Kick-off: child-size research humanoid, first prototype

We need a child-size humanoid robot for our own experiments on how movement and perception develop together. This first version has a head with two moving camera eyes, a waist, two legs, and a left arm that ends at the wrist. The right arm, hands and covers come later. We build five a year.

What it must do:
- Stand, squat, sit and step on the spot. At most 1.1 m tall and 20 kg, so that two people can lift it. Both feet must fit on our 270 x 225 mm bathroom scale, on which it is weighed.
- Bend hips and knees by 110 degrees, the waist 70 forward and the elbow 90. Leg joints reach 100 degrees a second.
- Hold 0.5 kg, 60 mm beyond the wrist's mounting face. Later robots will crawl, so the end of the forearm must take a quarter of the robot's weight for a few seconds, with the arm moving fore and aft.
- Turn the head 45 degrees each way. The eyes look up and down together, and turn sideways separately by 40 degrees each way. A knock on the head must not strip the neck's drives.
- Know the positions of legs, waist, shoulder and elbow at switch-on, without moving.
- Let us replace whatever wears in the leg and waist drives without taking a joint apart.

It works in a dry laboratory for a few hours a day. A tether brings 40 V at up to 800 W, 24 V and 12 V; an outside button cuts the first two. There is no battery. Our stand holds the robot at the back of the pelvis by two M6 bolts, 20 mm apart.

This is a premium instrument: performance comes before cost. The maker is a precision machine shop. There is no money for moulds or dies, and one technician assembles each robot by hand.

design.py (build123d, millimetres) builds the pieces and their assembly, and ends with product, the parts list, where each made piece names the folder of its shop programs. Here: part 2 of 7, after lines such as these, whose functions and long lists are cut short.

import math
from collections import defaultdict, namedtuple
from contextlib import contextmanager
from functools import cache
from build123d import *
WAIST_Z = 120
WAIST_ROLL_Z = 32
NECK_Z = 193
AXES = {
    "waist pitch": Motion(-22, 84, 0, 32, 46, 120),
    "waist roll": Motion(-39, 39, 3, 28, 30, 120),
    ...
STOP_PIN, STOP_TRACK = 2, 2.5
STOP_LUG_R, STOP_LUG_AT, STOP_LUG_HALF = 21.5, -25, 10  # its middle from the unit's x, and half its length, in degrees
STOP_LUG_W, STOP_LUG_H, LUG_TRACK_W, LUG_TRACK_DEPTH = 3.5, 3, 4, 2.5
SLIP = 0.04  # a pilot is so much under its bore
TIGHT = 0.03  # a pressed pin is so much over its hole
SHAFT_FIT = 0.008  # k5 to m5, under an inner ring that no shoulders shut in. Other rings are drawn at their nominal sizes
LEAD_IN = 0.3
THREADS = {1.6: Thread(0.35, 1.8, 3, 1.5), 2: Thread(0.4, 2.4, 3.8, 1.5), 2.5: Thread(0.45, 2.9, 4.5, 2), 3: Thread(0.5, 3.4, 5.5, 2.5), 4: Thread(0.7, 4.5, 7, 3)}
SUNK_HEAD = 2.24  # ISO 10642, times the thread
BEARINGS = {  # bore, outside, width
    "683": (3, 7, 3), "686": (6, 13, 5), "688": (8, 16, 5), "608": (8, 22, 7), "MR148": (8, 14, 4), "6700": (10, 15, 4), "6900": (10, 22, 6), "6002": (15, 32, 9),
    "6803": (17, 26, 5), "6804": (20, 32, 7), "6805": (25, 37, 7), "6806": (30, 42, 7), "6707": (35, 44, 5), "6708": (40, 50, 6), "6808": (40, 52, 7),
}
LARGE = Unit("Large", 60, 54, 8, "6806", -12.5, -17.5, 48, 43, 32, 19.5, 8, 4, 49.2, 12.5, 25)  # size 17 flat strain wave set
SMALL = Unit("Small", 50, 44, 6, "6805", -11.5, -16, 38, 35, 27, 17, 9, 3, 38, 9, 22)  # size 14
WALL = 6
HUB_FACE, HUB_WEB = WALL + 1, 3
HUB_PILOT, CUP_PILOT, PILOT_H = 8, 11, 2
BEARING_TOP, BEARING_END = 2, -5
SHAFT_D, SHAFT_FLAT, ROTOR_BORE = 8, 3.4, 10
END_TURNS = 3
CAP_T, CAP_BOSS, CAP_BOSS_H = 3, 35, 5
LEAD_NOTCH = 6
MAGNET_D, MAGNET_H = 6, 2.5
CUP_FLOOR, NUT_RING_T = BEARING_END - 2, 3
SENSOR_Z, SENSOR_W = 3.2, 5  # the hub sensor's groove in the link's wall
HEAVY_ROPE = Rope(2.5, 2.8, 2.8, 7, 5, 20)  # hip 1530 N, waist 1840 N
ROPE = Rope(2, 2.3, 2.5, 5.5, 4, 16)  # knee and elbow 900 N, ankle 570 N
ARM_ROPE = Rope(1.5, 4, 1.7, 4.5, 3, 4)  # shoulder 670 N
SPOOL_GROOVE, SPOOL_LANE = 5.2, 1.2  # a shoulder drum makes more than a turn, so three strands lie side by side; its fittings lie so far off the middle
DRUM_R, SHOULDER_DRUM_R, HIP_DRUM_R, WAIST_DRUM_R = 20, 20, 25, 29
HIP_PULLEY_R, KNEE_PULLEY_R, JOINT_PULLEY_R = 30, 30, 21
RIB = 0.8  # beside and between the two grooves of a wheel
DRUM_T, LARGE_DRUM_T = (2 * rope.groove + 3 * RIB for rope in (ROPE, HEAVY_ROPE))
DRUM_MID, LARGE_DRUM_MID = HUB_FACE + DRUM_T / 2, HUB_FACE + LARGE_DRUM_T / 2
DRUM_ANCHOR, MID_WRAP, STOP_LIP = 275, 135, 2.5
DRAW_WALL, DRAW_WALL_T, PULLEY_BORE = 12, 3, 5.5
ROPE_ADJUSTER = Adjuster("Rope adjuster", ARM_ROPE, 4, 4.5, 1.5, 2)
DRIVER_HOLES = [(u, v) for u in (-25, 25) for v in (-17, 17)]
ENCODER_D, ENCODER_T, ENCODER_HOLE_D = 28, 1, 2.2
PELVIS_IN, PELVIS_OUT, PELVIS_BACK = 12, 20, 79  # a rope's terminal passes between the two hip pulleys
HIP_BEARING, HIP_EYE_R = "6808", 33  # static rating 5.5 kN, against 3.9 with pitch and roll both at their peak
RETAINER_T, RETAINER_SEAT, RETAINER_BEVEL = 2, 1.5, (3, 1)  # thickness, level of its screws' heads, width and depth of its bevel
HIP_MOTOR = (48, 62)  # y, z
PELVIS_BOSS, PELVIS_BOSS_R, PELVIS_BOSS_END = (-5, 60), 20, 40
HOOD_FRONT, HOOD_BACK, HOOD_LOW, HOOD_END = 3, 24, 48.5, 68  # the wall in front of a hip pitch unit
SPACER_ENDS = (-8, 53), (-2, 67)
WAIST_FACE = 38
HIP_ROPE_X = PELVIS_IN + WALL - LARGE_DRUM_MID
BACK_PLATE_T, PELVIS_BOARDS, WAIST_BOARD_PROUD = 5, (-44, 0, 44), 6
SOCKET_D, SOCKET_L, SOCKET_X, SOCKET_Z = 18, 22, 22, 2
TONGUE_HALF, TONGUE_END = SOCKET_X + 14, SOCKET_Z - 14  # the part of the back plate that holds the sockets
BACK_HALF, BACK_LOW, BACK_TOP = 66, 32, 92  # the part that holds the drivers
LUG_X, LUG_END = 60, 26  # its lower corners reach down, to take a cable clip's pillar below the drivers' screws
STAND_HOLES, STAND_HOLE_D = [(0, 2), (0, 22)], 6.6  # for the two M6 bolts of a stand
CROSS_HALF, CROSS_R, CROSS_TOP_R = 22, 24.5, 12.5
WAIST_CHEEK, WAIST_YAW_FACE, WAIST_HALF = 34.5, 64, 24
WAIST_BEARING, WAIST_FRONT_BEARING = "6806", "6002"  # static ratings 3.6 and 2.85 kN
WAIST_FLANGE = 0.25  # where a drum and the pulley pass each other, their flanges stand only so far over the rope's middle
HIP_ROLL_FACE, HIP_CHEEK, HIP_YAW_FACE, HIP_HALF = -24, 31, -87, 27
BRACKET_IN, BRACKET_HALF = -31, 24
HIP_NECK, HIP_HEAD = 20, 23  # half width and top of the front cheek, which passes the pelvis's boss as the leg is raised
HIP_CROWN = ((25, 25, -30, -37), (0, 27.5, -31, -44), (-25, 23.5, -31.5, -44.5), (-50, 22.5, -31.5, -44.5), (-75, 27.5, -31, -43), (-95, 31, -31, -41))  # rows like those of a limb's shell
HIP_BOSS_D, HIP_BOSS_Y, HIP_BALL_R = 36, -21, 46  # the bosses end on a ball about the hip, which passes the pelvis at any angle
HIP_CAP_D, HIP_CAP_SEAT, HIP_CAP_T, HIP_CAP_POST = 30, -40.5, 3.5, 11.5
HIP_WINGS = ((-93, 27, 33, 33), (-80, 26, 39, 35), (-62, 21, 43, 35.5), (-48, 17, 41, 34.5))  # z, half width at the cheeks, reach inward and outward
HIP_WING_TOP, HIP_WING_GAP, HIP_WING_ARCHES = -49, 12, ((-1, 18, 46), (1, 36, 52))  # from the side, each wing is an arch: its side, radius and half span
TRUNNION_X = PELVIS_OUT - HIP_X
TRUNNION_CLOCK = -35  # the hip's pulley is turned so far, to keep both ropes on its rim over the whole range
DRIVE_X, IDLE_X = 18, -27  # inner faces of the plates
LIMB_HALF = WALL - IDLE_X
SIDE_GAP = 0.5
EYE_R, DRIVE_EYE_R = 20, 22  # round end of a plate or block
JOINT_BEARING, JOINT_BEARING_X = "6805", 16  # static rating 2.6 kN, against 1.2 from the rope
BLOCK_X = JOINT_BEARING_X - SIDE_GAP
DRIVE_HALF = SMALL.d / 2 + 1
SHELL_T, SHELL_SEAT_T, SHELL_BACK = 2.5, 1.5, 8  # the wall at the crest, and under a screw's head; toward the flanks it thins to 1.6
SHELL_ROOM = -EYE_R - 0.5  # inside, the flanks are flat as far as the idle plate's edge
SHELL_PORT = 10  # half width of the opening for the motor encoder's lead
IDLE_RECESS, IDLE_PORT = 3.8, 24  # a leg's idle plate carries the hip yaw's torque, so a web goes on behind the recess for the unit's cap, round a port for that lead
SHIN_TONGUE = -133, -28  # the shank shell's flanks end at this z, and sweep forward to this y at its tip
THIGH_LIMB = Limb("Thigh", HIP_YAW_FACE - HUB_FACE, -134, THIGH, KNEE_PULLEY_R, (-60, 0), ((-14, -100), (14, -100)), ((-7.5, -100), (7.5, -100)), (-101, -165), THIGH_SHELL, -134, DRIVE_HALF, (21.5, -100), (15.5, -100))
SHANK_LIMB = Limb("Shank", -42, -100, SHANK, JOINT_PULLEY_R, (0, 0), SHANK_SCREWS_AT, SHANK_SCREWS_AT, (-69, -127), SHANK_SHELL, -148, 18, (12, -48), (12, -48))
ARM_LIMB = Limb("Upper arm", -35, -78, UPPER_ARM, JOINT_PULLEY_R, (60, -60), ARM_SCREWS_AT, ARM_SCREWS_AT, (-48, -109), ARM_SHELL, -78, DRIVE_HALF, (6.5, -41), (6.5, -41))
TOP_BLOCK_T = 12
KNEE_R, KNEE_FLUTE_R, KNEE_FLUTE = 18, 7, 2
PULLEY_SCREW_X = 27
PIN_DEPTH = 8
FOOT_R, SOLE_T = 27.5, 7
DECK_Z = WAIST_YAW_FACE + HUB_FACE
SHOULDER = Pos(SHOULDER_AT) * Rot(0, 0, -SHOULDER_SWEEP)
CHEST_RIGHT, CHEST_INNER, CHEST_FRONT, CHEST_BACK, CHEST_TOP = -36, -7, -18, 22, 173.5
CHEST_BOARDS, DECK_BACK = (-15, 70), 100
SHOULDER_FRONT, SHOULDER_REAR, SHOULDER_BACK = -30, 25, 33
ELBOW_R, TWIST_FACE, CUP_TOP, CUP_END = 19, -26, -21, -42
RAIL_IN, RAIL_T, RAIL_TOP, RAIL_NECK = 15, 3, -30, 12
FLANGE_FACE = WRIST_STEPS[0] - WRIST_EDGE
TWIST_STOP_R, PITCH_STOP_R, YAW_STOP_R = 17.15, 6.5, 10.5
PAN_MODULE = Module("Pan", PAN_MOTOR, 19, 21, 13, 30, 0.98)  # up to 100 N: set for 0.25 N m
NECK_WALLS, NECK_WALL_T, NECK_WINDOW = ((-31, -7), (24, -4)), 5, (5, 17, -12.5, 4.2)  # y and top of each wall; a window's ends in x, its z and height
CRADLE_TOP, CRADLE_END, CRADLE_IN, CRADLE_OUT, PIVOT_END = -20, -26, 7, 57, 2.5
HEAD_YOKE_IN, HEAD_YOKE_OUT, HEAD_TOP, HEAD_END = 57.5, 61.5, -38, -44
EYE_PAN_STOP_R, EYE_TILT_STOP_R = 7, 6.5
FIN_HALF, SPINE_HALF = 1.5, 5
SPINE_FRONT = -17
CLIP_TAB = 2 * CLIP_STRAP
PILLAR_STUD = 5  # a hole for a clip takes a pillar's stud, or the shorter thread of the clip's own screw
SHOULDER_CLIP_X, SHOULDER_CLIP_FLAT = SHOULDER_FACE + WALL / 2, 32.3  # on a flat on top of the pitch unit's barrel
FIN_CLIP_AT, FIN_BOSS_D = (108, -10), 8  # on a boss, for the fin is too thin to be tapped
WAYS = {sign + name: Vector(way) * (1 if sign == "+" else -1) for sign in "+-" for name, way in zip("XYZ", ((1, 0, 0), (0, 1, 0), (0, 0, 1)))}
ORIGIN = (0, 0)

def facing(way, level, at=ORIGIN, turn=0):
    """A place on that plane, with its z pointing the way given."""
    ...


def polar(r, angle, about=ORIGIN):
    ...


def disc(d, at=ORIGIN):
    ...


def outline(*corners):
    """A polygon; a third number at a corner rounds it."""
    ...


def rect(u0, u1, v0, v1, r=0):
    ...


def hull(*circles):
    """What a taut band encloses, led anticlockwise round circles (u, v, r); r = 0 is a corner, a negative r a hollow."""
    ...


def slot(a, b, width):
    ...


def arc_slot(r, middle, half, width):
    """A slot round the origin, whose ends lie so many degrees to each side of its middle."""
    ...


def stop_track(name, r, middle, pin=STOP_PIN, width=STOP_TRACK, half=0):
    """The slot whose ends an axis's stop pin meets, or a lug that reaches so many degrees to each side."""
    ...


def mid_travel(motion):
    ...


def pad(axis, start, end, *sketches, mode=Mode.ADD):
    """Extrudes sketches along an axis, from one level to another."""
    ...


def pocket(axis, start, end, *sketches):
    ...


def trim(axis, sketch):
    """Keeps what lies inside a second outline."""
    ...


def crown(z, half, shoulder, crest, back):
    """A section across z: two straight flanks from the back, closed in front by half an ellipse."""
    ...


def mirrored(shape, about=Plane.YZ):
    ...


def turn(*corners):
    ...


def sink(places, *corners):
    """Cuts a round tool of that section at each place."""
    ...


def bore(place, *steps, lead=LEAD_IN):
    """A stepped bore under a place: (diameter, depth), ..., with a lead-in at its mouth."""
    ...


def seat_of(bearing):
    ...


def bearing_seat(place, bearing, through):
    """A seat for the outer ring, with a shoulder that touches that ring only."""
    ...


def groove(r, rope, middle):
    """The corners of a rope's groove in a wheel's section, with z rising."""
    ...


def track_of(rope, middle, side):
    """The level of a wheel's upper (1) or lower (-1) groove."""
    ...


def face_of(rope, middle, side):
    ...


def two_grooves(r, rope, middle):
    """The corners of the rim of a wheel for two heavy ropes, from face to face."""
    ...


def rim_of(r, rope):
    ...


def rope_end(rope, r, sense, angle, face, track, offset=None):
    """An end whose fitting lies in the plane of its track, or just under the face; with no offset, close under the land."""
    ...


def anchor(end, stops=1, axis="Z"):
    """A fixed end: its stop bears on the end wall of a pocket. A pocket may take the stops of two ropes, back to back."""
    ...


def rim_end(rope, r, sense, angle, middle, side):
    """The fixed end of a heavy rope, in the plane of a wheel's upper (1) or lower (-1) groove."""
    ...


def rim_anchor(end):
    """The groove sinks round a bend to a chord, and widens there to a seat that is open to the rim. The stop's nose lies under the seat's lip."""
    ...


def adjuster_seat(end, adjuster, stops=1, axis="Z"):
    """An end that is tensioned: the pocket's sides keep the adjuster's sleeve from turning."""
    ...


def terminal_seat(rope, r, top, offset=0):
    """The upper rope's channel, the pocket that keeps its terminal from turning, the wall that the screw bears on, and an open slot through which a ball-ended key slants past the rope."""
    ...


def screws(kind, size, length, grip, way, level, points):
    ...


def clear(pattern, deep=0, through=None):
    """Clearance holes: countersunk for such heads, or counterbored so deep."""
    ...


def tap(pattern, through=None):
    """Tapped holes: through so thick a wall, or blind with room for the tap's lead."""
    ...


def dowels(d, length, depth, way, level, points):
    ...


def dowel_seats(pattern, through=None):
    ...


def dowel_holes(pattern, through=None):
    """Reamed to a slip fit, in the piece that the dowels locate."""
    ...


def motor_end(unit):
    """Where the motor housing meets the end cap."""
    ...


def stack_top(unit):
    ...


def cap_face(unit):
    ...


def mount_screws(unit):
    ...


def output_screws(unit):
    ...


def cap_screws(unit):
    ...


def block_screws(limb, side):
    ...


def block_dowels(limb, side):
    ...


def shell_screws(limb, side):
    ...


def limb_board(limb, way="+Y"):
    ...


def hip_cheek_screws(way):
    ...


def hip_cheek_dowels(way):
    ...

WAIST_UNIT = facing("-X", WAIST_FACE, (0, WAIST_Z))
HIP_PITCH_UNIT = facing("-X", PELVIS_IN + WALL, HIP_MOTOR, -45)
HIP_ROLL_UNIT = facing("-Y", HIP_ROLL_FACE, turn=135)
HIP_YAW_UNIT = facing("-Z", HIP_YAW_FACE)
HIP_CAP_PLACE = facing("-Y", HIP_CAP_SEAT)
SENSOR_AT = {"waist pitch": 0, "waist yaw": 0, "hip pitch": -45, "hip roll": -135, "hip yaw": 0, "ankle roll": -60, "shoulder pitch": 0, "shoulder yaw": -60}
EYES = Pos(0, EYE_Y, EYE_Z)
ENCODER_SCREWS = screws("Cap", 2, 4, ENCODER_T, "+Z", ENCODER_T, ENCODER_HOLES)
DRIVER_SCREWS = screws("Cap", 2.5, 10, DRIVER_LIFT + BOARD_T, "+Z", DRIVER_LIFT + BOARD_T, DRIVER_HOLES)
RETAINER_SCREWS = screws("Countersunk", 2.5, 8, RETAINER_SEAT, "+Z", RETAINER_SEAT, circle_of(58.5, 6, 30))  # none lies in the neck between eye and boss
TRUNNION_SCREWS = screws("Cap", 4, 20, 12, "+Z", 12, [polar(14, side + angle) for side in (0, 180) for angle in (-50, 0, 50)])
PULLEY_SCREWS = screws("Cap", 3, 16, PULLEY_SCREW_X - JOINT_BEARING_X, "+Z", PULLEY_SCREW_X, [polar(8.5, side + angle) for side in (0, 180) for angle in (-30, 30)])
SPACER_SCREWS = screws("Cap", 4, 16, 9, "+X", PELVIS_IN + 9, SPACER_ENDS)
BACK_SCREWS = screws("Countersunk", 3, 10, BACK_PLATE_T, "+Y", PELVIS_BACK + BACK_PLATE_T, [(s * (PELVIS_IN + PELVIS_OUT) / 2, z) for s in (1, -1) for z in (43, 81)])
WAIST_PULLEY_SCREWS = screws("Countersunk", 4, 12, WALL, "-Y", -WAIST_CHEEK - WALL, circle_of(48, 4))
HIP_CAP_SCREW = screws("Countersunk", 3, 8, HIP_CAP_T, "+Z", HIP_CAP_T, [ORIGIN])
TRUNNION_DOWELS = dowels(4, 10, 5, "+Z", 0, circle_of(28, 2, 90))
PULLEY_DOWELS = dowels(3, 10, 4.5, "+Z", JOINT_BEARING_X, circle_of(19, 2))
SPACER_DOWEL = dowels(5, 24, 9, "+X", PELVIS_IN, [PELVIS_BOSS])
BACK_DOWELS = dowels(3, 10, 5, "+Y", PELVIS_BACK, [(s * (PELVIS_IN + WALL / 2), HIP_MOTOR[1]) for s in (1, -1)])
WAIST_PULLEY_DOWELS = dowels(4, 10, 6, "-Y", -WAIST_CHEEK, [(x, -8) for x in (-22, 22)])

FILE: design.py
WRIST_PITCH_STOP = dowels(STOP_PIN, 6, 3, "-Y", 0.5 - RAIL_IN, [polar(PITCH_STOP_R, 270 - mid_travel(AXES["wrist pitch"]))])
WRIST_YAW_STOP = dowels(STOP_PIN, 6, 3, "+X", FLANGE_FACE - 1, [(YAW_STOP_R, 0)])
EYE_TILT_STOP = dowels(STOP_PIN, 6, 3, "+X", CRADLE_OUT, [polar(EYE_TILT_STOP_R, 270 + mid_travel(AXES["eye tilt"]))])
EYE_PAN_STOP = dowels(STOP_PIN, 8, 3.5, "+Z", CRADLE_TOP, [(0, EYE_PAN_STOP_R)])


# ================================================================ where the cable clips sit
# size: the bundle's diameter. seat: the foot of the screw on its link, with x toward the ring. run: 1 if the cables go along the seat's y, -1 if against it.
# lift: the length of a pillar under the clip. through: the wall that the hole goes through, if it isn't blind.
Clip = namedtuple("Clip", "link piece size seat run lift through", defaults=(0, None))
BoardClip = namedtuple("BoardClip", "board hole size turn run")  # under one of a driver's own screws
Ring = namedtuple("Ring", "at size")
CLIP_SCREW = screws("Button", 2.5, 6, CLIP_TAB, "+Z", CLIP_TAB, [ORIGIN])
BACK_MID, HIP_BACK, NECK_BACK, TOE_CLIP_AT = PELVIS_BACK + BACK_PLATE_T / 2, HIP_CHEEK + WALL, NECK_WALLS[1][0] + NECK_WALL_T, (-40, -22)
NECK = Pos(0, 0, NECK_Z)
# How a piece lies on its link, where it isn't drawn in the link's own frame: by the piece, or by the link.
LYING = {"Shoulder block": SHOULDER, "Neck base": NECK, "head": EYES, "right hip": Rot(0, 180, 0), **dict.fromkeys(("left thigh", "left shank", "upper arm"), Rot(0, 0, 180))}


def on_the_right(clip):
    seat = Plane(clip.seat)
    seat = Plane(*((-v.X, v.Y, v.Z) for v in (seat.origin, seat.x_dir, seat.z_dir))).location
    return clip._replace(link=clip.link.replace("left", "right"), piece=clip.piece.replace("Left", "Right"), seat=seat, run=-clip.run)


PAIRED_CLIPS = {
    "top inner": Clip("pelvis", "Back plate", 3.2, facing("+Z", BACK_TOP, (33, BACK_MID), 180), 1),
    "top outer": Clip("pelvis", "Back plate", 5, facing("+Z", BACK_TOP, (46, BACK_MID), 270), 1),
    "corner": Clip("pelvis", "Back plate", 5, facing("-Y", PELVIS_BACK, (56, 38), 300), -1, through=BACK_PLATE_T),
    "flank": Clip("pelvis", "Left pelvis half", 5, facing("+X", PELVIS_OUT, (44, 20), 120), 1, through=PELVIS_OUT - PELVIS_IN),
    "bracket": Clip("left hip", "Hip bracket", 5, facing("+Z", BRACKET_HALF, (BRACKET_IN - WALL / 2, -14), 30), 1),
    "cheek": Clip("left hip yoke", "Hip rear cheek", 5, facing("+Y", HIP_BACK, (14, -58)), 1, through=WALL),
    "thigh top": Clip("left thigh", "Thigh block", 5, facing("+Y", DRIVE_HALF, (2, -100), 60), 1),
    "thigh low": Clip("left thigh", "Thigh idle plate", 5, facing("+X", LIMB_HALF, (12, -180), 120), 1, through=WALL),
    "shank top": Clip("left shank", "Shank idle plate", 5, facing("+X", LIMB_HALF, (15, -84), 30), -1, through=WALL),
    "shank low": Clip("left shank", "Shank idle plate", 5, facing("+X", LIMB_HALF, (6, -196)), -1, through=WALL),
    "toe": Clip("left foot", "Foot block", 5, facing("+X", FOOT_R, TOE_CLIP_AT, 90), 1),
}
CLIPS = {
    **{"left " + name: clip for name, clip in PAIRED_CLIPS.items()},
    **{"right " + name: on_the_right(clip) for name, clip in PAIRED_CLIPS.items()},
    "right instep": Clip("right foot", "Foot block", 1.6, facing("+X", FOOT_R, TOE_CLIP_AT, 300), 1),
    "left hip bus": Clip("pelvis", "Back plate", 5, facing("+X", TONGUE_HALF, (BACK_MID, 10)), -1, 12),
    "left cheek bus": Clip("left hip yoke", "Hip rear cheek", 5, facing("+Y", HIP_BACK, (2, -38), 30), 1, through=WALL),
    "left thigh bus": Clip("left thigh", "Thigh block", 5, facing("+Y", DRIVE_HALF, (21.5, -102), 90), -1, 8),
    "right hip bus": Clip("pelvis", "Back plate", 5, facing("-Z", LUG_END, (-LUG_X, BACK_MID), 240), -1, 8),
    "right thigh bus": Clip("right thigh", "Thigh idle plate", 5, facing("-X", -LIMB_HALF, (14, -110), 330), 1, 15, WALL),
    "tongue": Clip("pelvis", "Back plate", 9.5, facing("-Z", TONGUE_END, (8, BACK_MID), 180), 1),
    "back top": Clip("pelvis", "Back plate", 9.5, facing("+Z", BACK_TOP, (0, BACK_MID), 90), 1, 15),
    "waist back": Clip("waist yoke", "Waist rear cheek", 9.5, facing("+Y", WAIST_CHEEK + WALL, (20, 28), 180), 1, 8, WALL),
    "waist side": Clip("waist yoke", "Waist rear cheek", 5, facing("-X", -WAIST_HALF, (WAIST_CHEEK + WALL / 2, 52), 180), -1),
    "deck back": Clip("chest", "Chest deck", 9.5, facing("+Y", DECK_BACK, (-2, DECK_Z + WALL / 2)), -1),
    "deck side": Clip("chest", "Chest deck", 5, facing("-X", CHEST_RIGHT, (56, DECK_Z + WALL / 2), 180), 1),
    "chest low": Clip("chest", "Chest block", 6.5, facing("+Y", CHEST_BACK, (CHEST_INNER - 4, 140)), -1, through=5),
    "chest high": Clip("chest", "Chest block", 8, facing("+Y", CHEST_BACK, (CHEST_INNER - 4, 150)), -1, 15, 5),
    "shoulder top": Clip("chest", "Shoulder block", 8, SHOULDER * facing("+Z", SHOULDER_CLIP_FLAT, (SHOULDER_CLIP_X, 0), 210), 1),
    "shoulder cheek": Clip("shoulder yoke", "Shoulder rear cheek", 1.6, facing("+Y", SHOULDER_BACK, (20, -16), 90), 1, through=SHOULDER_BACK - SHOULDER_REAR),
    "arm top": Clip("upper arm", "Upper arm idle plate", 8, facing("+X", LIMB_HALF, (13.5, -57.5), 60), -1, through=WALL),
    "arm low": Clip("upper arm", "Upper arm idle plate", 5, facing("+X", LIMB_HALF, (14, -132), 180), 1, through=WALL),
    "cup": Clip("forearm", "Forearm cup", 5, facing("-Z", CUP_END, (10, 5)), -1),
    "neck back": Clip("chest", "Neck base", 5, NECK * facing("+Y", NECK_BACK, (0, -11), 210), 1, through=NECK_WALL_T),
    "neck left": Clip("chest", "Neck base", 5, NECK * facing("+Y", NECK_BACK, (21.5, -7), 330), 1, through=NECK_WALL_T),
    "neck top": Clip("upper neck", "Swing carrier", 6.5, facing("-X", -PAN_MODULE.r, (18, 34), 120), 1),
    "chin": Clip("head", "Head frame", 5, EYES * facing("-Z", HEAD_END, (20, 2)), -1, through=HEAD_TOP - HEAD_END),
    "nose": Clip("head", "Head spine", 5, EYES * facing("-Y", SPINE_FRONT, (0, -20)), -1, through=7),
    "spine right": Clip("head", "Head spine", 6.5, EYES * facing("-X", -SPINE_HALF, (23, -12)), -1),
    "spine left": Clip("head", "Head spine", 3.2, EYES * facing("+X", SPINE_HALF, (25, 5), 270), 1),
    "fin": Clip("head", "Head spine", 3.2, EYES * facing("-X", -SPINE_HALF, FIN_CLIP_AT, 90), -1, through=SPINE_HALF + FIN_HALF),
}
CLIPS["right top inner"] = CLIPS["right top inner"]._replace(size=1.6)  # it holds one lead fewer than the left one
BOARD_CLIPS = {"back low": BoardClip("waist driver", DRIVER_HOLES[1], 9.5, 90, -1), "stack back": BoardClip("elbow driver", DRIVER_HOLES[1], 6.5, 90, -1),
               "arm board": BoardClip("forearm driver", DRIVER_HOLES[0], 5, 270, 1)}


def clip_holes(piece):
    """The tapped holes for a piece's clips. A piece that serves on both sides has those of both."""
    for clip in CLIPS.values():
        if clip.piece == piece:
            seat = LYING.get(piece, LYING.get(clip.link, Pos())).inverse() * clip.seat
            tap(CLIP_SCREW._replace(length=PILLAR_STUD, grip=0, seats=[seat]), clip.through)


# ================================================================ drive units
def unit_seat(place, unit, sensed=None):
    """In a link's wall: the register for the output bearing, the way for the hub, the bolt circle, and the groove for an axis's hub sensor."""
    outside = BEARINGS[unit.bearing][1]
    bore(place * Rot(180, 0, 0), (outside, BEARING_TOP + 0.1), (hub_way(unit), WALL))
    clear(mount_screws(unit).moved(place), 3.2, WALL - 3.2)
    if sensed:
        floor = place * Rot(0, 0, SENSOR_AT[sensed]) * Pos(0, 0, SENSOR_Z)
        extrude(floor * rect(0, 36, -SENSOR_W / 2, SENSOR_W / 2), WALL - SENSOR_Z, dir=floor.z_axis.direction, mode=Mode.SUBTRACT)


def hub_way(unit):
    return BEARINGS[unit.bearing][1] - 3


def hub_recess(unit):
    return unit.out_circle + THREADS[unit.out_screw].head + 0.4


def hub_seat(place, unit, thick=WALL, blind=False):
    """In a driven piece: the hole for the hub's pilot, and the output screws in one recess."""
    bore(place * facing("-Z", HUB_FACE), (HUB_PILOT, PILOT_H + 0.5 if blind else thick))
    bore(place * Pos(0, 0, HUB_FACE + thick), (hub_recess(unit), thick - HUB_WEB), lead=0)
    clear(output_screws(unit).moved(place), through=HUB_WEB)


def stop_lug(place):
    extrude(place * Pos(0, 0, WALL) * arc_slot(STOP_LUG_R, STOP_LUG_AT, STOP_LUG_HALF, STOP_LUG_W), STOP_LUG_H, dir=place.z_axis.direction)


def lug_track(place, name):
    track = stop_track(name, STOP_LUG_R, STOP_LUG_AT, STOP_LUG_W, LUG_TRACK_W, STOP_LUG_HALF)
    extrude(place * Pos(0, 0, HUB_FACE) * track, LUG_TRACK_DEPTH, dir=place.z_axis.direction, mode=Mode.SUBTRACT)


def encoder_seat(place, thick=WALL):
    """In a plate: bearing 688 from the far side, and the encoder board's screws."""
    bearing_seat(place * facing("-Z", -thick), "688", thick)
    tap(ENCODER_SCREWS.moved(place), WALL if thick == WALL else None)


def motor_place(unit, motor):
    """Where the motor of one size lies on the gear of another."""
    return Pos(0, 0, unit.ring_end - motor.ring_end)


@cache
def make_motor_housing(unit, motor):
    """For a smaller motor than its gear's own, it steps down behind a flange."""
    place, seat = motor_place(unit, motor), seat_of("MR148")
    top, end, stack = unit.ring_end, motor_end(motor) + place.position.Z, stack_top(unit)
    flange = [] if motor is unit else [(motor.d, top - WALL), (unit.d, top - WALL, LEAD_IN)]
    with BuildPart() as part:
        turn((motor.d, end, LEAD_IN), *flange, (unit.d, top, LEAD_IN), (unit.step, top, LEAD_IN), (unit.step, top - 1.5), (seat - 2, top - 1.5), (seat - 2, top - 2.5),
             (seat, top - 2.5), (seat, top - 6.5, LEAD_IN), (motor.stator - 2, top - 6.5), (motor.stator - 2, stack), (motor.stator, stack), (motor.stator, end, LEAD_IN))
        tap(mount_screws(unit), WALL if flange else None)
        tap(cap_screws(motor).moved(place))
        pocket("Z", end, end + 5, rect(motor.stator / 2 - 2, motor.d, -LEAD_NOTCH / 2, LEAD_NOTCH / 2))
    return part.part


@cache
def make_bearing_housing(unit):
    seat = seat_of(unit.bearing)
    with BuildPart() as part:
        turn((unit.d, unit.ring_top, LEAD_IN), (unit.d, 0, LEAD_IN), (seat, 0, LEAD_IN), (seat, BEARING_END), (seat - 3, BEARING_END),
             (seat - 3, BEARING_END - 1.5), (unit.step, BEARING_END - 1.5), (unit.step, unit.ring_top, LEAD_IN))
        clear(mount_screws(unit))
    return part.part


@cache
def make_end_cap(unit):
    top, face, seat, pilot = motor_end(unit), cap_face(unit), seat_of("MR148"), unit.stator - SLIP
    with BuildPart() as part:
        turn((seat, top + 1, LEAD_IN), (seat, face - 0.1), (seat - 2, face - 0.1), (seat - 2, face - 1), (ENCODER_D + 1, face - 1), (ENCODER_D + 1, face - CAP_BOSS_H - 0.5),
             (CAP_BOSS, face - CAP_BOSS_H - 0.5, LEAD_IN), (CAP_BOSS, face - 0.5), (CAP_BOSS + 2, face - 0.5), (CAP_BOSS + 2, face),
             (unit.d, face), (unit.d, top), (pilot, top), (pilot, top + 1, LEAD_IN))
        clear(cap_screws(unit))
        tap(ENCODER_SCREWS.moved(facing("-Z", face - 1)), CAP_T + 2)
    return part.part


@cache
def make_rotor_shaft(unit):
    end, front, rear = cap_face(unit) - 0.4, unit.ring_end - 6.5, motor_end(unit) + 1
    with BuildPart() as part:
        turn((0, unit.ring_top), (0, end + MAGNET_H), (MAGNET_D + 0.1, end + MAGNET_H), (MAGNET_D + 0.1, end), (SHAFT_D, end, LEAD_IN), (SHAFT_D, rear),
             (ROTOR_BORE - SLIP, rear, LEAD_IN), (ROTOR_BORE - SLIP, front), (SHAFT_D, front), (SHAFT_D, unit.ring_top, LEAD_IN))
        pocket("Z", unit.ring_end, unit.ring_top, rect(SHAFT_FLAT, SHAFT_D, -SHAFT_D, SHAFT_D))
    return part.part


@cache
def make_output_hub(unit):
    seat = BEARINGS[unit.bearing][0]
    with BuildPart() as part:
        turn((0, BEARING_END - PILOT_H), (CUP_PILOT - SLIP, BEARING_END - PILOT_H, LEAD_IN), (CUP_PILOT - SLIP, BEARING_END), (seat, BEARING_END, LEAD_IN), (seat, BEARING_TOP),
             (seat + 3, BEARING_TOP), (seat + 3, HUB_FACE, LEAD_IN), (HUB_PILOT - SLIP, HUB_FACE), (HUB_PILOT - SLIP, HUB_FACE + PILOT_H, LEAD_IN), (0, HUB_FACE + PILOT_H))
        clear(output_screws(unit))
    return part.part


@cache
def make_stator(unit):
    top, end, inside, coil = stack_top(unit), stack_top(unit) - unit.stack, unit.rotor + 0.8, unit.stator - 4
    with BuildPart() as part:
        turn((inside, end), (inside + 2, end), (inside + 2, end - END_TURNS, 1), (coil, end - END_TURNS, 1), (coil, end), (unit.stator - SLIP, end),
             (unit.stator - SLIP, top), (coil, top), (coil, top + END_TURNS, 1), (inside + 2, top + END_TURNS, 1), (inside + 2, top), (inside, top))
    return part.part


@cache
def make_rotor(unit):
    with BuildPart() as part:
        pad("Z", stack_top(unit) - unit.stack, stack_top(unit), disc(unit.rotor))
        Hole(ROTOR_BORE / 2, 60)
    return part.part


@cache
def make_circular_spline(unit):
    top, end, step = unit.ring_top, unit.ring_end, unit.step - SLIP
    with BuildPart() as part:
        turn((unit.cup + 0.4, end - 1), (step, end - 1), (step, end), (unit.d, end), (unit.d, top), (step, top), (step, top + 1), (unit.cup + 0.4, top + 1))
        clear(mount_screws(unit))
    return part.part


@cache
def make_flexspline(unit):
    """Its boss has the plain holes of the CSD sets."""
    top, floor = BEARING_END, CUP_FLOOR
    with BuildPart() as part:
        turn((CUP_PILOT, top), (CUP_PILOT, floor), (unit.boss - 3, floor), (unit.boss - 3, floor - 0.6), (unit.cup - 1.2, floor - 0.6),
             (unit.cup - 1.2, unit.ring_end), (unit.cup, unit.ring_end), (unit.cup, floor), (unit.boss, floor), (unit.boss, top))
        clear(output_screws(unit), through=HUB_FACE + HUB_WEB - floor)
    return part.part


@cache
def make_nut_ring(unit):
    """Lies in the flexspline's cup and takes the output screws, which clamp the boss between it and the hub."""
    end = CUP_FLOOR - NUT_RING_T
    with BuildPart() as part:
        turn((CUP_PILOT, end), (unit.boss - 3.1, end), (unit.boss - 3.1, CUP_FLOOR, LEAD_IN), (CUP_PILOT, CUP_FLOOR))
        tap(output_screws(unit), BEARING_END - end)
    return part.part


@cache
def make_wave_generator(unit):
    """Ordered with a D bore in place of the catalogue's bolt circle."""
    with BuildPart() as part:
        pad("Z", unit.ring_end, unit.ring_top, disc(unit.cup - 1.6))
        pocket("Z", unit.ring_end, unit.ring_top, flatted(SHAFT_D + SLIP, SHAFT_FLAT + SLIP / 2))
    return part.part


def flatted(d, flat):
    """A round section with one flat, so far from its middle."""
    half = math.sqrt(d * d / 4 - flat * flat)
    return Face(Wire([Edge.make_three_point_arc((flat, half), (-d / 2, 0), (flat, -half)), Edge.make_line((flat, -half), (flat, half))]))


# ================================================================ drums, pulleys and ropes
def drum_ends(r, rope, middle):
    """At mid travel, a drum's x points to its pulley."""
    return [rim_end(rope, r, side, side * DRUM_ANCHOR, middle, side) for side in (1, -1)]


@cache
def make_drum(r, rope, middle, unit):
    top = face_of(rope, middle, 1)
    with BuildPart() as part:
        turn((0, HUB_FACE), *two_grooves(r, rope, middle), (0, top))
        for end in drum_ends(r, rope, middle):
            rim_anchor(end)
        hub_seat(Pos(), unit, top - HUB_FACE)
    return part.part


def shoulder_drum_end(middle, sense):
    return rope_end(ARM_ROPE, SHOULDER_DRUM_R, sense, 70 * sense, middle + DRUM_T / 2, middle + sense * SPOOL_LANE, 15)


@cache
def make_shoulder_drum(middle):
    """Each rope comes out of its channel next to a flange, and lays its second turn in the middle."""
    top, rim = middle + DRUM_T / 2, rim_of(SHOULDER_DRUM_R, ARM_ROPE)
    with BuildPart() as part:
        turn((0, HUB_FACE), (rim, HUB_FACE), *groove(SHOULDER_DRUM_R, ARM_ROPE._replace(groove=SPOOL_GROOVE), middle), (rim, top), (0, top))
        adjuster_seat(shoulder_drum_end(middle, 1), ROPE_ADJUSTER)
        anchor(shoulder_drum_end(middle, -1)._replace(floor=middle - SPOOL_GROOVE / 2))
        hub_seat(Pos(), SMALL, top - HUB_FACE)
    return part.part

@cache
def make_waist_drum():
    """Its collar carries the waist cross; the front rope runs next to the wall."""
    (seat, _, width), shoulder, flange = BEARINGS[WAIST_BEARING], WAIST_FACE - CROSS_HALF, 2 * (WAIST_DRUM_R + WAIST_FLANGE)
    *rim, (_, under), (_, top) = two_grooves(WAIST_DRUM_R, HEAVY_ROPE, LARGE_DRUM_MID)
    with BuildPart() as part:
        turn((0, HUB_FACE), *rim, (flange, under), (flange, top), (seat + 3, top), (seat + 3, shoulder), (seat + SHAFT_FIT, shoulder), (seat + SHAFT_FIT, shoulder + width, LEAD_IN), (0, shoulder + width))
        for end in drum_ends(WAIST_DRUM_R, HEAVY_ROPE, LARGE_DRUM_MID):
            rim_anchor(end)
        hub_seat(Pos(), LARGE, shoulder + width - HUB_FACE)
    return part.part


@cache
def make_right_waist_drum():
    return mirrored(make_waist_drum(), Plane.XZ)


HIP_PULLEY_MID, JOINT_PULLEY_MID = PELVIS_OUT - HIP_ROPE_X, DRIVE_X + DRUM_MID
HIP_PULLEY_TOP, JOINT_PULLEY_TOP, WAIST_PULLEY_TOP = HIP_PULLEY_MID + LARGE_DRUM_T / 2, JOINT_PULLEY_MID + DRUM_T / 2, LARGE_DRUM_T / 2
# The radii of the waist's pulley and idler are the levels of the drums' grooves, so the ropes leave those straight.
WAIST_PULLEY_R, WAIST_IDLER_R = (WAIST_FACE - track_of(HEAVY_ROPE, LARGE_DRUM_MID, side) for side in (-1, 1))
WAIST_PULLEY_PLACE = facing("-Y", WAIST_PULLEY_TOP - WAIST_CHEEK, turn=180)
WAIST_PULLEY_END = rope_end(HEAVY_ROPE, WAIST_PULLEY_R, 1, 315, -WAIST_PULLEY_TOP, WAIST_DRUM_R - WAIST_CHEEK + WAIST_PULLEY_TOP, 21.5)
WAIST_TERMINAL_X, WAIST_PULLEY_BORE = 15, 22


def pulley_end(r, rope, middle):
    return rim_end(rope, r, 1, 0, middle, -1)


@cache
def make_hip_pulley():
    """Pulley and trunnion in one; z runs inward from the hip bracket. With the thigh raised, its draw screw is reached from behind."""
    seat, _, width = BEARINGS[HIP_BEARING]
    top, wheel = HIP_PULLEY_TOP, (HIP_PULLEY_R, HEAVY_ROPE, HIP_PULLEY_MID)
    with BuildPart() as part:
        turn((PULLEY_BORE, 0), (seat, 0, LEAD_IN), (seat, width), (seat + 3, width), (seat + 3, top - LARGE_DRUM_T), *two_grooves(*wheel), (PULLEY_BORE, top))
        clear(TRUNNION_SCREWS, top - TRUNNION_SCREWS.grip)
        dowel_holes(TRUNNION_DOWELS)
        rim_anchor(pulley_end(*wheel))
        terminal_seat(HEAVY_ROPE, HIP_PULLEY_R, top)
    return part.part


@cache
def make_joint_pulley(r):
    """Knee, ankle or elbow: its hub passes the drive plate's bearing, and shuts the inner ring in against the next link."""
    seat, _, width = BEARINGS[JOINT_BEARING]
    end, top, wheel = JOINT_BEARING_X, JOINT_PULLEY_TOP, (r, ROPE, JOINT_PULLEY_MID)
    with BuildPart() as part:
        turn((PULLEY_BORE, end), (seat + SHAFT_FIT, end, LEAD_IN), (seat + SHAFT_FIT, end + width), (seat + 3, end + width), (seat + 3, top - DRUM_T), *two_grooves(*wheel), (PULLEY_BORE, top))
        clear(PULLEY_SCREWS, top - PULLEY_SCREW_X)
        dowel_holes(PULLEY_DOWELS)
        rim_anchor(pulley_end(*wheel))
        terminal_seat(ROPE, r, top)
    return part.part


@cache
def make_right_ankle_pulley():
    """With the right ankle's wheels mirrored, both ankles have their front rope in the outer groove, clear of the lifted foot."""
    return mirrored(make_joint_pulley(JOINT_PULLEY_R))


@cache
def make_right_ankle_drum():
    return mirrored(make_drum(DRUM_R, ROPE, DRUM_MID, SMALL), Plane.XZ)


@cache
def make_waist_pulley():
    """Screwed and doweled to the yoke. Its two ropes come from opposite sides and meet only near their ends, so they share one wide groove.

    One is anchored in its back, where that stands free above the cross; the other's terminal tensions the whole differential, by a screw reached from below.
    """
    r, top, flange = WAIST_PULLEY_R, WAIST_PULLEY_TOP, 2 * (WAIST_PULLEY_R + WAIST_FLANGE)
    _, *rim = groove(r, HEAVY_ROPE._replace(groove=LARGE_DRUM_T - 2 * RIB), 0)
    with BuildPart() as part:
        turn((WAIST_PULLEY_BORE, -top), (flange, -top), (flange, RIB - top), *rim, (rim_of(r, HEAVY_ROPE), top), (WAIST_PULLEY_BORE, top))
        tap(WAIST_PULLEY_SCREWS.moved(WAIST_PULLEY_PLACE.inverse()), LARGE_DRUM_T)
        dowel_seats(WAIST_PULLEY_DOWELS.moved(WAIST_PULLEY_PLACE.inverse()), LARGE_DRUM_T)
        anchor(WAIST_PULLEY_END)
        terminal_seat(HEAVY_ROPE, r, top, WAIST_TERMINAL_X)
    return part.part


@cache
def make_waist_idler():
    rim, seat, half = rim_of(WAIST_IDLER_R, HEAVY_ROPE), seat_of(WAIST_BEARING), BEARINGS[WAIST_BEARING][2] / 2
    with BuildPart() as part:
        turn((seat, -half, LEAD_IN), (rim, -half), *groove(WAIST_IDLER_R, HEAVY_ROPE, 0), (rim, half + 1), (seat - 2, half + 1), (seat - 2, half), (seat, half))
    return part.part


def rope_along(path, d):
    """A rope's ends run on into the wheels' channels; only what lies on the rims and between them is drawn"""
    with BuildPart() as part:
        sweep(Plane(path @ 0, z_dir=path % 0) * disc(d), path)
    return part.part


@cache
def make_rope(rope, pulley_r, drum_r, drum_at):
    """A light rope for each direction, in one groove; the pair is drawn as a plain loop"""
    return rope_along(hull((0, 0, pulley_r), (*drum_at, drum_r)).outer_wire(), rope.d)


Stage = namedtuple("Stage", "rope pulley_r drum_r centres")
HIP_STAGE = Stage(HEAVY_ROPE, HIP_PULLEY_R, HIP_DRUM_R, math.hypot(*HIP_MOTOR))


def limb_stage(limb):
    return Stage(ROPE, limb.pulley, DRUM_R, limb.length + limb.motor)


def strand_way(stage):
    """Four places on the pulley and four on the drum, which is on y, each with the rope's direction."""
    lean = math.degrees(math.asin((stage.pulley_r - stage.drum_r) / stage.centres))
    wheels = (stage.pulley_r, ORIGIN, lean - MID_WRAP), (stage.drum_r, (0, stage.centres), lean)
    return [(polar(r, start + MID_WRAP * k / 3, middle), polar(1, start + MID_WRAP * k / 3 + 90)) for r, middle, start in wheels for k in range(4)]


@cache
def make_strand(stage):
    """One of a joint's two heavy ropes, as it lies at mid travel."""
    a, b, _, c, d, e, _, f = (at for at, _ in strand_way(stage))
    return rope_along(Wire([Edge.make_three_point_arc(a, b, c), Edge.make_line(c, d), Edge.make_three_point_arc(d, e, f)]), stage.rope.d)


@cache
def make_waist_rope(r):
    """From under one drum, over the idler or the pulley, to under the other. The pulley's two ropes are drawn as one"""
    y, z = WAIST_DRUM_R, WAIST_ROLL_Z
    edges = [Edge.make_three_point_arc((r, y, z), (0, y, z + r), (-r, y, z))]
    for x in (r, -r):
        edges += [Edge.make_line((x, y, z), (x, y, 0)), Edge.make_three_point_arc(*((x, *polar(y, -MID_WRAP * t)) for t in (0, 0.5, 1)))]
    return rope_along(Wire(edges), HEAVY_ROPE.d)


# ================================================================ pelvis
@cache
def make_left_pelvis_half():
    """The hip's plate and the waist's upright meet in a round boss. Behind that a hood covers the hip pitch unit; it is bevelled below for the raised leg."""
    boss, room = (*PELVIS_BOSS, PELVIS_BOSS_R), LARGE.d / 2 + 1.5
    plate = hull((0, 0, HIP_EYE_R), (PELVIS_BACK - 4, 38, 4), (PELVIS_BACK - 4, 85, 4), (*HIP_MOTOR, 31), boss, (-20, 36, -7))
    upright = hull(boss, (HOOD_BACK, 80, 0), (HOOD_BACK, 89, 0), (0, WAIST_Z, LARGE.d / 2 + 1), (-20, 84, -7))
    root = hull(boss, (HOOD_BACK, HOOD_LOW - 1, 0), (HOOD_BACK, WAIST_Z, 0))
    hood = outline((HOOD_FRONT, WAIST_Z), (HOOD_FRONT, 61, 8), (17, HOOD_LOW), (HOOD_BACK, HOOD_LOW), (HOOD_BACK, WAIST_Z))
    with BuildPart() as part:
        pad("X", PELVIS_IN, PELVIS_OUT, plate)
        for section, end in ((root, PELVIS_BOSS_END), (hood, HOOD_END)):
            pad("X", PELVIS_OUT, end, *(plate & section).faces())
        pad("X", WAIST_FACE - WALL, WAIST_FACE, upright)
        pocket("X", PELVIS_IN + WALL, HOOD_END, hull((*HIP_MOTOR, room), (110, HIP_MOTOR[1] - room, 0), (110, HIP_MOTOR[1] + 100, 0)))
        pocket("X", PELVIS_IN + WALL, PELVIS_OUT, rect(HOOD_BACK, PELVIS_BACK, HIP_MOTOR[1], WAIST_Z))
        unit_seat(WAIST_UNIT, LARGE, "waist pitch")
        unit_seat(HIP_PITCH_UNIT, LARGE, "hip pitch")
        bearing_seat(facing("+X", PELVIS_OUT), HIP_BEARING, PELVIS_OUT - PELVIS_IN)
        tap(RETAINER_SCREWS.moved(facing("+X", PELVIS_OUT)), PELVIS_OUT - PELVIS_IN)
        clear(SPACER_SCREWS, PELVIS_BOSS_END - PELVIS_IN - SPACER_SCREWS.grip)
        dowel_holes(SPACER_DOWEL, PELVIS_BOSS_END - PELVIS_IN)
        tap(BACK_SCREWS)
        dowel_seats(BACK_DOWELS)
        clip_holes("Left pelvis half")
    return part.part


@cache
def make_right_pelvis_half():
    return mirrored(make_left_pelvis_half())


def other_side(pattern):
    """The same screws or dowels along x, on the robot's right."""
    return pattern._replace(seats=[facing("-X", -s.position.X, (s.position.Y, s.position.Z)) for s in pattern.seats])


@cache
def make_pelvis_spacer():
    with BuildPart() as part:
        pad("X", -PELVIS_IN, PELVIS_IN, slot(*SPACER_ENDS, 12))
        tap(SPACER_SCREWS)
        tap(other_side(SPACER_SCREWS))
        dowel_seats(SPACER_DOWEL)
        dowel_seats(other_side(SPACER_DOWEL))
    return part.part


def pelvis_board(x):
    return facing("+Y", PELVIS_BACK + BACK_PLATE_T, (x, HIP_MOTOR[1]), -90)


@cache
def make_back_plate():
    """Ties the halves of the pelvis, carries three drivers and the tether's two sockets, and can be bolted to a stand"""
    front, back = PELVIS_BACK, PELVIS_BACK + BACK_PLATE_T
    lug = [(LUG_X - 5 - (BACK_LOW - LUG_END), BACK_LOW, 7), (LUG_X - 5, LUG_END, 2), (BACK_HALF, LUG_END, 2)]
    side = [(TONGUE_HALF, TONGUE_END, 12), (TONGUE_HALF, BACK_LOW, 7), *lug, (BACK_HALF, BACK_TOP, 4)]
    with BuildPart() as part:
        pad("Y", front, back, outline(*side, *[(-c[0], *c[1:]) for c in side[::-1]]))
        pocket("Y", front, back, *(disc(SOCKET_D + 0.2, (s * SOCKET_X, SOCKET_Z)) for s in (1, -1)), *(rect(x - 12, x + 12, 44, 80, 7) for x in PELVIS_BOARDS[::2]))
        pocket("Y", front, back, *(disc(STAND_HOLE_D, at) for at in STAND_HOLES))
        clear(BACK_SCREWS)
        dowel_holes(BACK_DOWELS, BACK_PLATE_T)
        for x in PELVIS_BOARDS:
            tap(DRIVER_SCREWS.moved(pelvis_board(x)), BACK_PLATE_T)
        clip_holes("Back plate")
    return part.part


@cache
def make_hip_retainer():
    """Bevelled, with its screws sunk, to pass the hip yaw unit as the leg is drawn inward."""
    inside, outside, (wide, deep) = BEARINGS[HIP_BEARING][1] - 3, 2 * HIP_EYE_R, RETAINER_BEVEL
    head, sunk = SUNK_HEAD * RETAINER_SCREWS.size, RETAINER_T - RETAINER_SEAT
    with BuildPart() as part:
        turn((inside, 0), (outside, 0), (outside, RETAINER_T - deep), (outside - 2 * wide, RETAINER_T), (inside, RETAINER_T))
        clear(RETAINER_SCREWS)
        sink(RETAINER_SCREWS.seats, (head + 2 * sunk, sunk), (head, 0))
    return part.part


# ================================================================ hip
@cache
def make_hip_bracket():
    front, seat = HIP_ROLL_FACE - WALL, BEARINGS[HIP_BEARING][0]
    with BuildPart() as part:
        pad("X", BRACKET_IN - WALL, BRACKET_IN, hull((front, BRACKET_HALF, 0), (front, -BRACKET_HALF, 0), (0, 0, BRACKET_HALF)))
        pad("Y", front, HIP_ROLL_FACE, hull((BRACKET_IN, BRACKET_HALF, 0), (BRACKET_IN, -BRACKET_HALF, 0), (0, 0, LARGE.d / 2 + 1)))
        pad("X", TRUNNION_X, BRACKET_IN - WALL, disc(seat + 3))
        unit_seat(HIP_ROLL_UNIT, LARGE, "hip roll")
        bore(facing("-X", TRUNNION_X), (16, BRACKET_IN - TRUNNION_X), lead=0)
        dowel_seats(TRUNNION_DOWELS.moved(facing("-X", TRUNNION_X, turn=TRUNNION_CLOCK)))
        tap(TRUNNION_SCREWS.moved(facing("-X", TRUNNION_X, turn=TRUNNION_CLOCK)), BRACKET_IN - TRUNNION_X)
        clip_holes("Hip bracket")
    return part.part


def hip_cheek_holes(way, thick):
    start = WAYS[way].Y * HIP_CHEEK
    pocket("Y", start, start + WAYS[way].Y * thick, slot((-11, -76), (11, -76), 8))
    clear(hip_cheek_screws(way), thick)
    dowel_holes(hip_cheek_dowels(way), thick)


@cache
def make_hip_front_cheek():
    """Crowned, with a round boss at each side. The output screws lie under a cap, round the post that holds it."""
    end, front, floor = HIP_YAW_FACE - WALL, HIP_CAP_SEAT - WALL, -HIP_CHEEK - HUB_WEB
    side = [(HIP_HALF, end, 1), (HIP_HALF, end + 9, 20), (HIP_NECK, -62, 40), (HIP_NECK, HIP_HEAD, 8)]
    with BuildPart() as bosses:
        pad("X", -HIP_BALL_R, HIP_BALL_R, *(disc(HIP_BOSS_D, (HIP_BOSS_Y, 0)) & rect(front, -HIP_CHEEK, -HIP_HEAD, HIP_HEAD)).faces())
        Sphere(HIP_BALL_R, mode=Mode.INTERSECT)
    with BuildPart() as part:
        pad("Y", front, -HIP_CHEEK, outline(*side, *[(-c[0], *c[1:]) for c in side[::-1]]))
        loft([crown(*row, HIP_ROLL_FACE) for row in HIP_CROWN], mode=Mode.INTERSECT)
        add(bosses.part)
        pocket("Y", front, HIP_CAP_SEAT, disc(HIP_CAP_D + 0.4))
        pocket("Y", HIP_CAP_SEAT, floor, disc(hub_recess(LARGE)) - disc(HIP_CAP_POST))
        bore(facing("+Y", -HIP_CHEEK), (HUB_PILOT, PILOT_H + 0.5))
        clear(output_screws(LARGE).moved(facing("-Y", HIP_ROLL_FACE)), through=HUB_WEB)
        tap(HIP_CAP_SCREW.moved(HIP_CAP_PLACE), -HIP_CAP_SEAT - HIP_CHEEK)
        hip_cheek_holes("-Y", -front - HIP_CHEEK)
    return part.part


@cache
def make_hip_cap():
    with BuildPart() as part:
        revolve(Plane.XZ * outline((0, 0), (HIP_CAP_D / 2, 0), (HIP_CAP_D / 2, HIP_CAP_T - 1.3), (8, HIP_CAP_T, 40), (0, HIP_CAP_T)), Axis.Z)
        clear(HIP_CAP_SCREW)
    return part.part


HIP_REAR_BEARING = HIP_ROLL_FACE - cap_face(LARGE) + 0.5


@cache
def make_hip_rear_cheek():
    end = HIP_YAW_FACE - WALL
    side = [(HIP_HALF - 1, end + 1, 1), (HIP_HALF - 3, end + 11, 3), (52, -44, -35)]
    with BuildPart() as part:
        pad("Y", HIP_CHEEK, HIP_CHEEK + WALL, hull((0, 0, 25), *[(-u, v, r) for u, v, r in side[::-1]], *side))
        pad("Y", HIP_REAR_BEARING, HIP_CHEEK, disc(49))
        bearing_seat(facing("-Y", HIP_REAR_BEARING), "6707", HIP_CHEEK + WALL - HIP_REAR_BEARING)
        hip_cheek_holes("+Y", WALL)
        clip_holes("Hip rear cheek")
    return part.part


def wing_section(z, half, inward, outward):
    """Flat against both cheeks, and bulging between them."""
    edges = []
    for s, reach in ((1, outward), (-1, inward)):
        ends = [(s * half, -s * HIP_CHEEK, z), (s * half, s * HIP_CHEEK, z)]
        edges += [Edge.make_three_point_arc(ends[0], (s * reach, 0, z), ends[1]), Edge.make_line(ends[1], (-s * half, s * HIP_CHEEK, z))]
    return Face(Wire(edges))


@cache
def make_hip_yaw_plate():
    """Its two wings rise round the yaw unit, and close the hip between the cheeks; x is outward."""
    end, top = HIP_WINGS[0][0], HIP_WINGS[-1][0]
    with BuildPart() as part:
        loft([wing_section(*row) for row in HIP_WINGS])
        for s, r, span in HIP_WING_ARCHES:
            pocket("X", 0, s * span, rect(-span, span, end, top) - hull((0, HIP_WING_TOP - r, r), (-span, end - 1, 0), (span, end - 1, 0)))
        pocket("Z", HIP_YAW_FACE, top, disc(LARGE.d + 1))
        pocket("Z", HIP_YAW_FACE, top, rect(-HIP_WING_GAP, HIP_WING_GAP, -LARGE.d, LARGE.d))
        unit_seat(HIP_YAW_UNIT, LARGE, "hip yaw")
        stop_lug(HIP_YAW_UNIT)
        for way in ("+Y", "-Y"):
            tap(hip_cheek_screws(way))
            dowel_seats(hip_cheek_dowels(way))
    return part.part


# ================================================================ thigh, shank and upper arm
def limb_unit(limb):
    return facing("+X", DRIVE_X, (0, limb.motor))


def plate_outline(limb, half, eye):
    """Alike at front and back, so that the left and the right limb share it. The shank's neck leaves room for the lifted foot."""
    if limb is SHANK_LIMB:
        side = [(15, limb.top - 3, 3), (0, limb.motor, half), (28, -128, -10), (16, -166.5, 2), (9.5, -179, -4)]
    else:
        side = [(half - 3, limb.top - 3, 3), (half - 10, limb.motor - 22, 10)]
    return hull(*[(-u, v, r) for u, v, r in side], (0, -limb.length, eye), *side[::-1])


def limb_plate(limb, side):
    start = DRIVE_X if side > 0 else IDLE_X - WALL
    pad("X", start, start + WALL, plate_outline(limb, DRIVE_HALF, DRIVE_EYE_R) if side > 0 else plate_outline(limb, EYE_R, EYE_R - SIDE_GAP))
    if limb is THIGH_LIMB:
        pocket("X", start, start + WALL, slot((0, limb.shell_screws[1] - 13), (0, 32 - limb.length), 14))
    clear(block_screws(limb, side), 4)
    dowel_holes(block_dowels(limb, side), WALL)
    tap(shell_screws(limb, side), WALL)


@cache
def make_drive_plate(limb):
    """The shoulder of its bearing seat lies outside, like the idle plate's: between them they hold the next link both ways."""
    _, outside, width = BEARINGS[JOINT_BEARING]
    with BuildPart() as part:
        limb_plate(limb, 1)
        unit_seat(limb_unit(limb), SMALL)
        bore(facing("-X", DRIVE_X, (0, -limb.length)), (seat_of(JOINT_BEARING), JOINT_BEARING_X + width - DRIVE_X), (outside - 3, WALL))
        for way in ("+Y", "-Y"):
            tap(DRIVER_SCREWS.moved(limb_board(limb, way)))
    return part.part


def idle_edge(limb):
    """How far the idle plate's edge lies behind the drive plate's, under the driver board."""
    return max(limb.board_edge - EYE_R, 0)


@cache
def make_idle_plate(limb):
    with BuildPart() as part:
        limb_plate(limb, -1)
        recess = CAP_BOSS + 0.4
        bore(facing("+X", IDLE_X, (0, limb.motor)), *([(recess, WALL)] if limb is ARM_LIMB else [(recess, IDLE_RECESS), (IDLE_PORT, WALL)]))
        encoder_seat(facing("-X", IDLE_X - WALL, (0, -limb.length)))
        for way in ("+Y", "-Y"):
            tap(DRIVER_SCREWS.moved(limb_board(limb, way) * Pos(0, 0, -idle_edge(limb))))
        clip_holes(limb.name + " idle plate")
    return part.part


@cache
def make_shell(limb):
    """Milled from the solid. Screwed to both plates, it closes the limb to a channel."""
    rows, notches, holes = limb.shell
    top, end, front = rows[0][0], rows[-1][0], min(row[3] for row in rows) - 2
    room = [crown(z + (z == top) - (z == end), LIMB_HALF, SHELL_ROOM, crest + SHELL_T, SHELL_BACK + 4) for z, _, _, crest in rows]
    flank_end, tip = SHIN_TONGUE
    hem = [(SHELL_BACK, flank_end, 4), (SHELL_ROOM + 4, flank_end, 9), (tip, end + 0.5)] if limb is SHANK_LIMB else [(SHELL_BACK, end + 0.5, 4)]
    with BuildPart() as part:
        loft([crown(*row, SHELL_BACK + 2) for row in rows])
        loft(room, mode=Mode.SUBTRACT)
        trim("X", outline((front, top - 0.5), (SHELL_BACK, top - 0.5, 4), *hem, (front, end + 0.5)))
        pocket("Y", front, 0, *(rect(-half, half, low, high, r) for half, low, high, r in notches), *(disc(d, at) for *at, d in holes))
        pocket("X", -2 * LIMB_HALF, 2 * LIMB_HALF, slot((0, limb.motor), (2 * SHELL_PORT, limb.motor), 2 * SHELL_PORT))
        for side in (1, -1):
            clear(shell_screws(limb, side), SHELL_T + 1, SHELL_T)
    return part.part


def limb_block(limb):
    for side in (1, -1):
        tap(block_screws(limb, side))
        dowel_seats(block_dowels(limb, side))


@cache
def make_thigh_block():
    with BuildPart() as part:
        pad("Z", THIGH_LIMB.top - TOP_BLOCK_T, THIGH_LIMB.top, rect(IDLE_X, DRIVE_X, -DRIVE_HALF, DRIVE_HALF, 2))
        hub_seat(HIP_YAW_UNIT, LARGE, TOP_BLOCK_T)
        lug_track(HIP_YAW_UNIT * Rot(0, 0, 180), "hip yaw")  # the block's x is inward, the yaw plate's outward
        limb_block(THIGH_LIMB)
        clip_holes("Thigh block")
    return part.part


def pivot_seats(*clocks, through=None):
    """On the block of a knee, ankle or elbow: the pulley's boss, its screws and dowels for each way it is turned, and the pin's hole."""
    pad("X", BLOCK_X, JOINT_BEARING_X, disc(BEARINGS[JOINT_BEARING][0] + 3))
    turned = [facing("+X", 0, turn=clock) for clock in clocks]
    seats = {tuple(round(v, 3) for v in seat.position): seat for place in turned for seat in PULLEY_SCREWS.moved(place).seats}
    tap(PULLEY_SCREWS._replace(seats=list(seats.values())), through)
    for place in turned:
        dowel_seats(PULLEY_DOWELS.moved(place), through)
    bore(facing("-X", IDLE_X + SIDE_GAP), (SHAFT_D, PIN_DEPTH + 1))


@cache
def make_knee_block():
    with BuildPart() as part:
        pad("X", IDLE_X + SIDE_GAP, BLOCK_X, hull((0, 0, KNEE_R), (-18, -22, -7), (-13, -36, 5), (-16, -62, 2), (16, -62, 2), (13, -36, 5), (18, -22, -7)))
        pad("X", IDLE_X, DRIVE_X, outline((-18, SHANK_LIMB.top), (-18, -64, 2), (18, -64, 2), (18, SHANK_LIMB.top)))
        pocket("X", IDLE_X, DRIVE_X, slot((0, -25), (0, -32), 14), *(disc(2 * KNEE_FLUTE_R, (s * (KNEE_R + KNEE_FLUTE_R - KNEE_FLUTE), 0)) for s in (1, -1)))
        pivot_seats(*THIGH_LIMB.clocks)
        limb_block(SHANK_LIMB)
    return part.part


@cache
def make_pivot_pin():
    """Pressed into the block; its end holds the joint encoder's magnet."""
    end = SIDE_GAP + 5.4
    with BuildPart() as part:
        turn((0, -PIN_DEPTH), (SHAFT_D + TIGHT, -PIN_DEPTH, LEAD_IN), (SHAFT_D + TIGHT, 0), (10, 0), (10, SIDE_GAP), (SHAFT_D + SHAFT_FIT, SIDE_GAP), *magnet_end(end, SHAFT_D + SHAFT_FIT))
    return part.part


def magnet_end(end, d=SHAFT_D):
    return [(d, end, LEAD_IN), (MAGNET_D + 0.1, end), (MAGNET_D + 0.1, end - MAGNET_H), (0, end - MAGNET_H)]
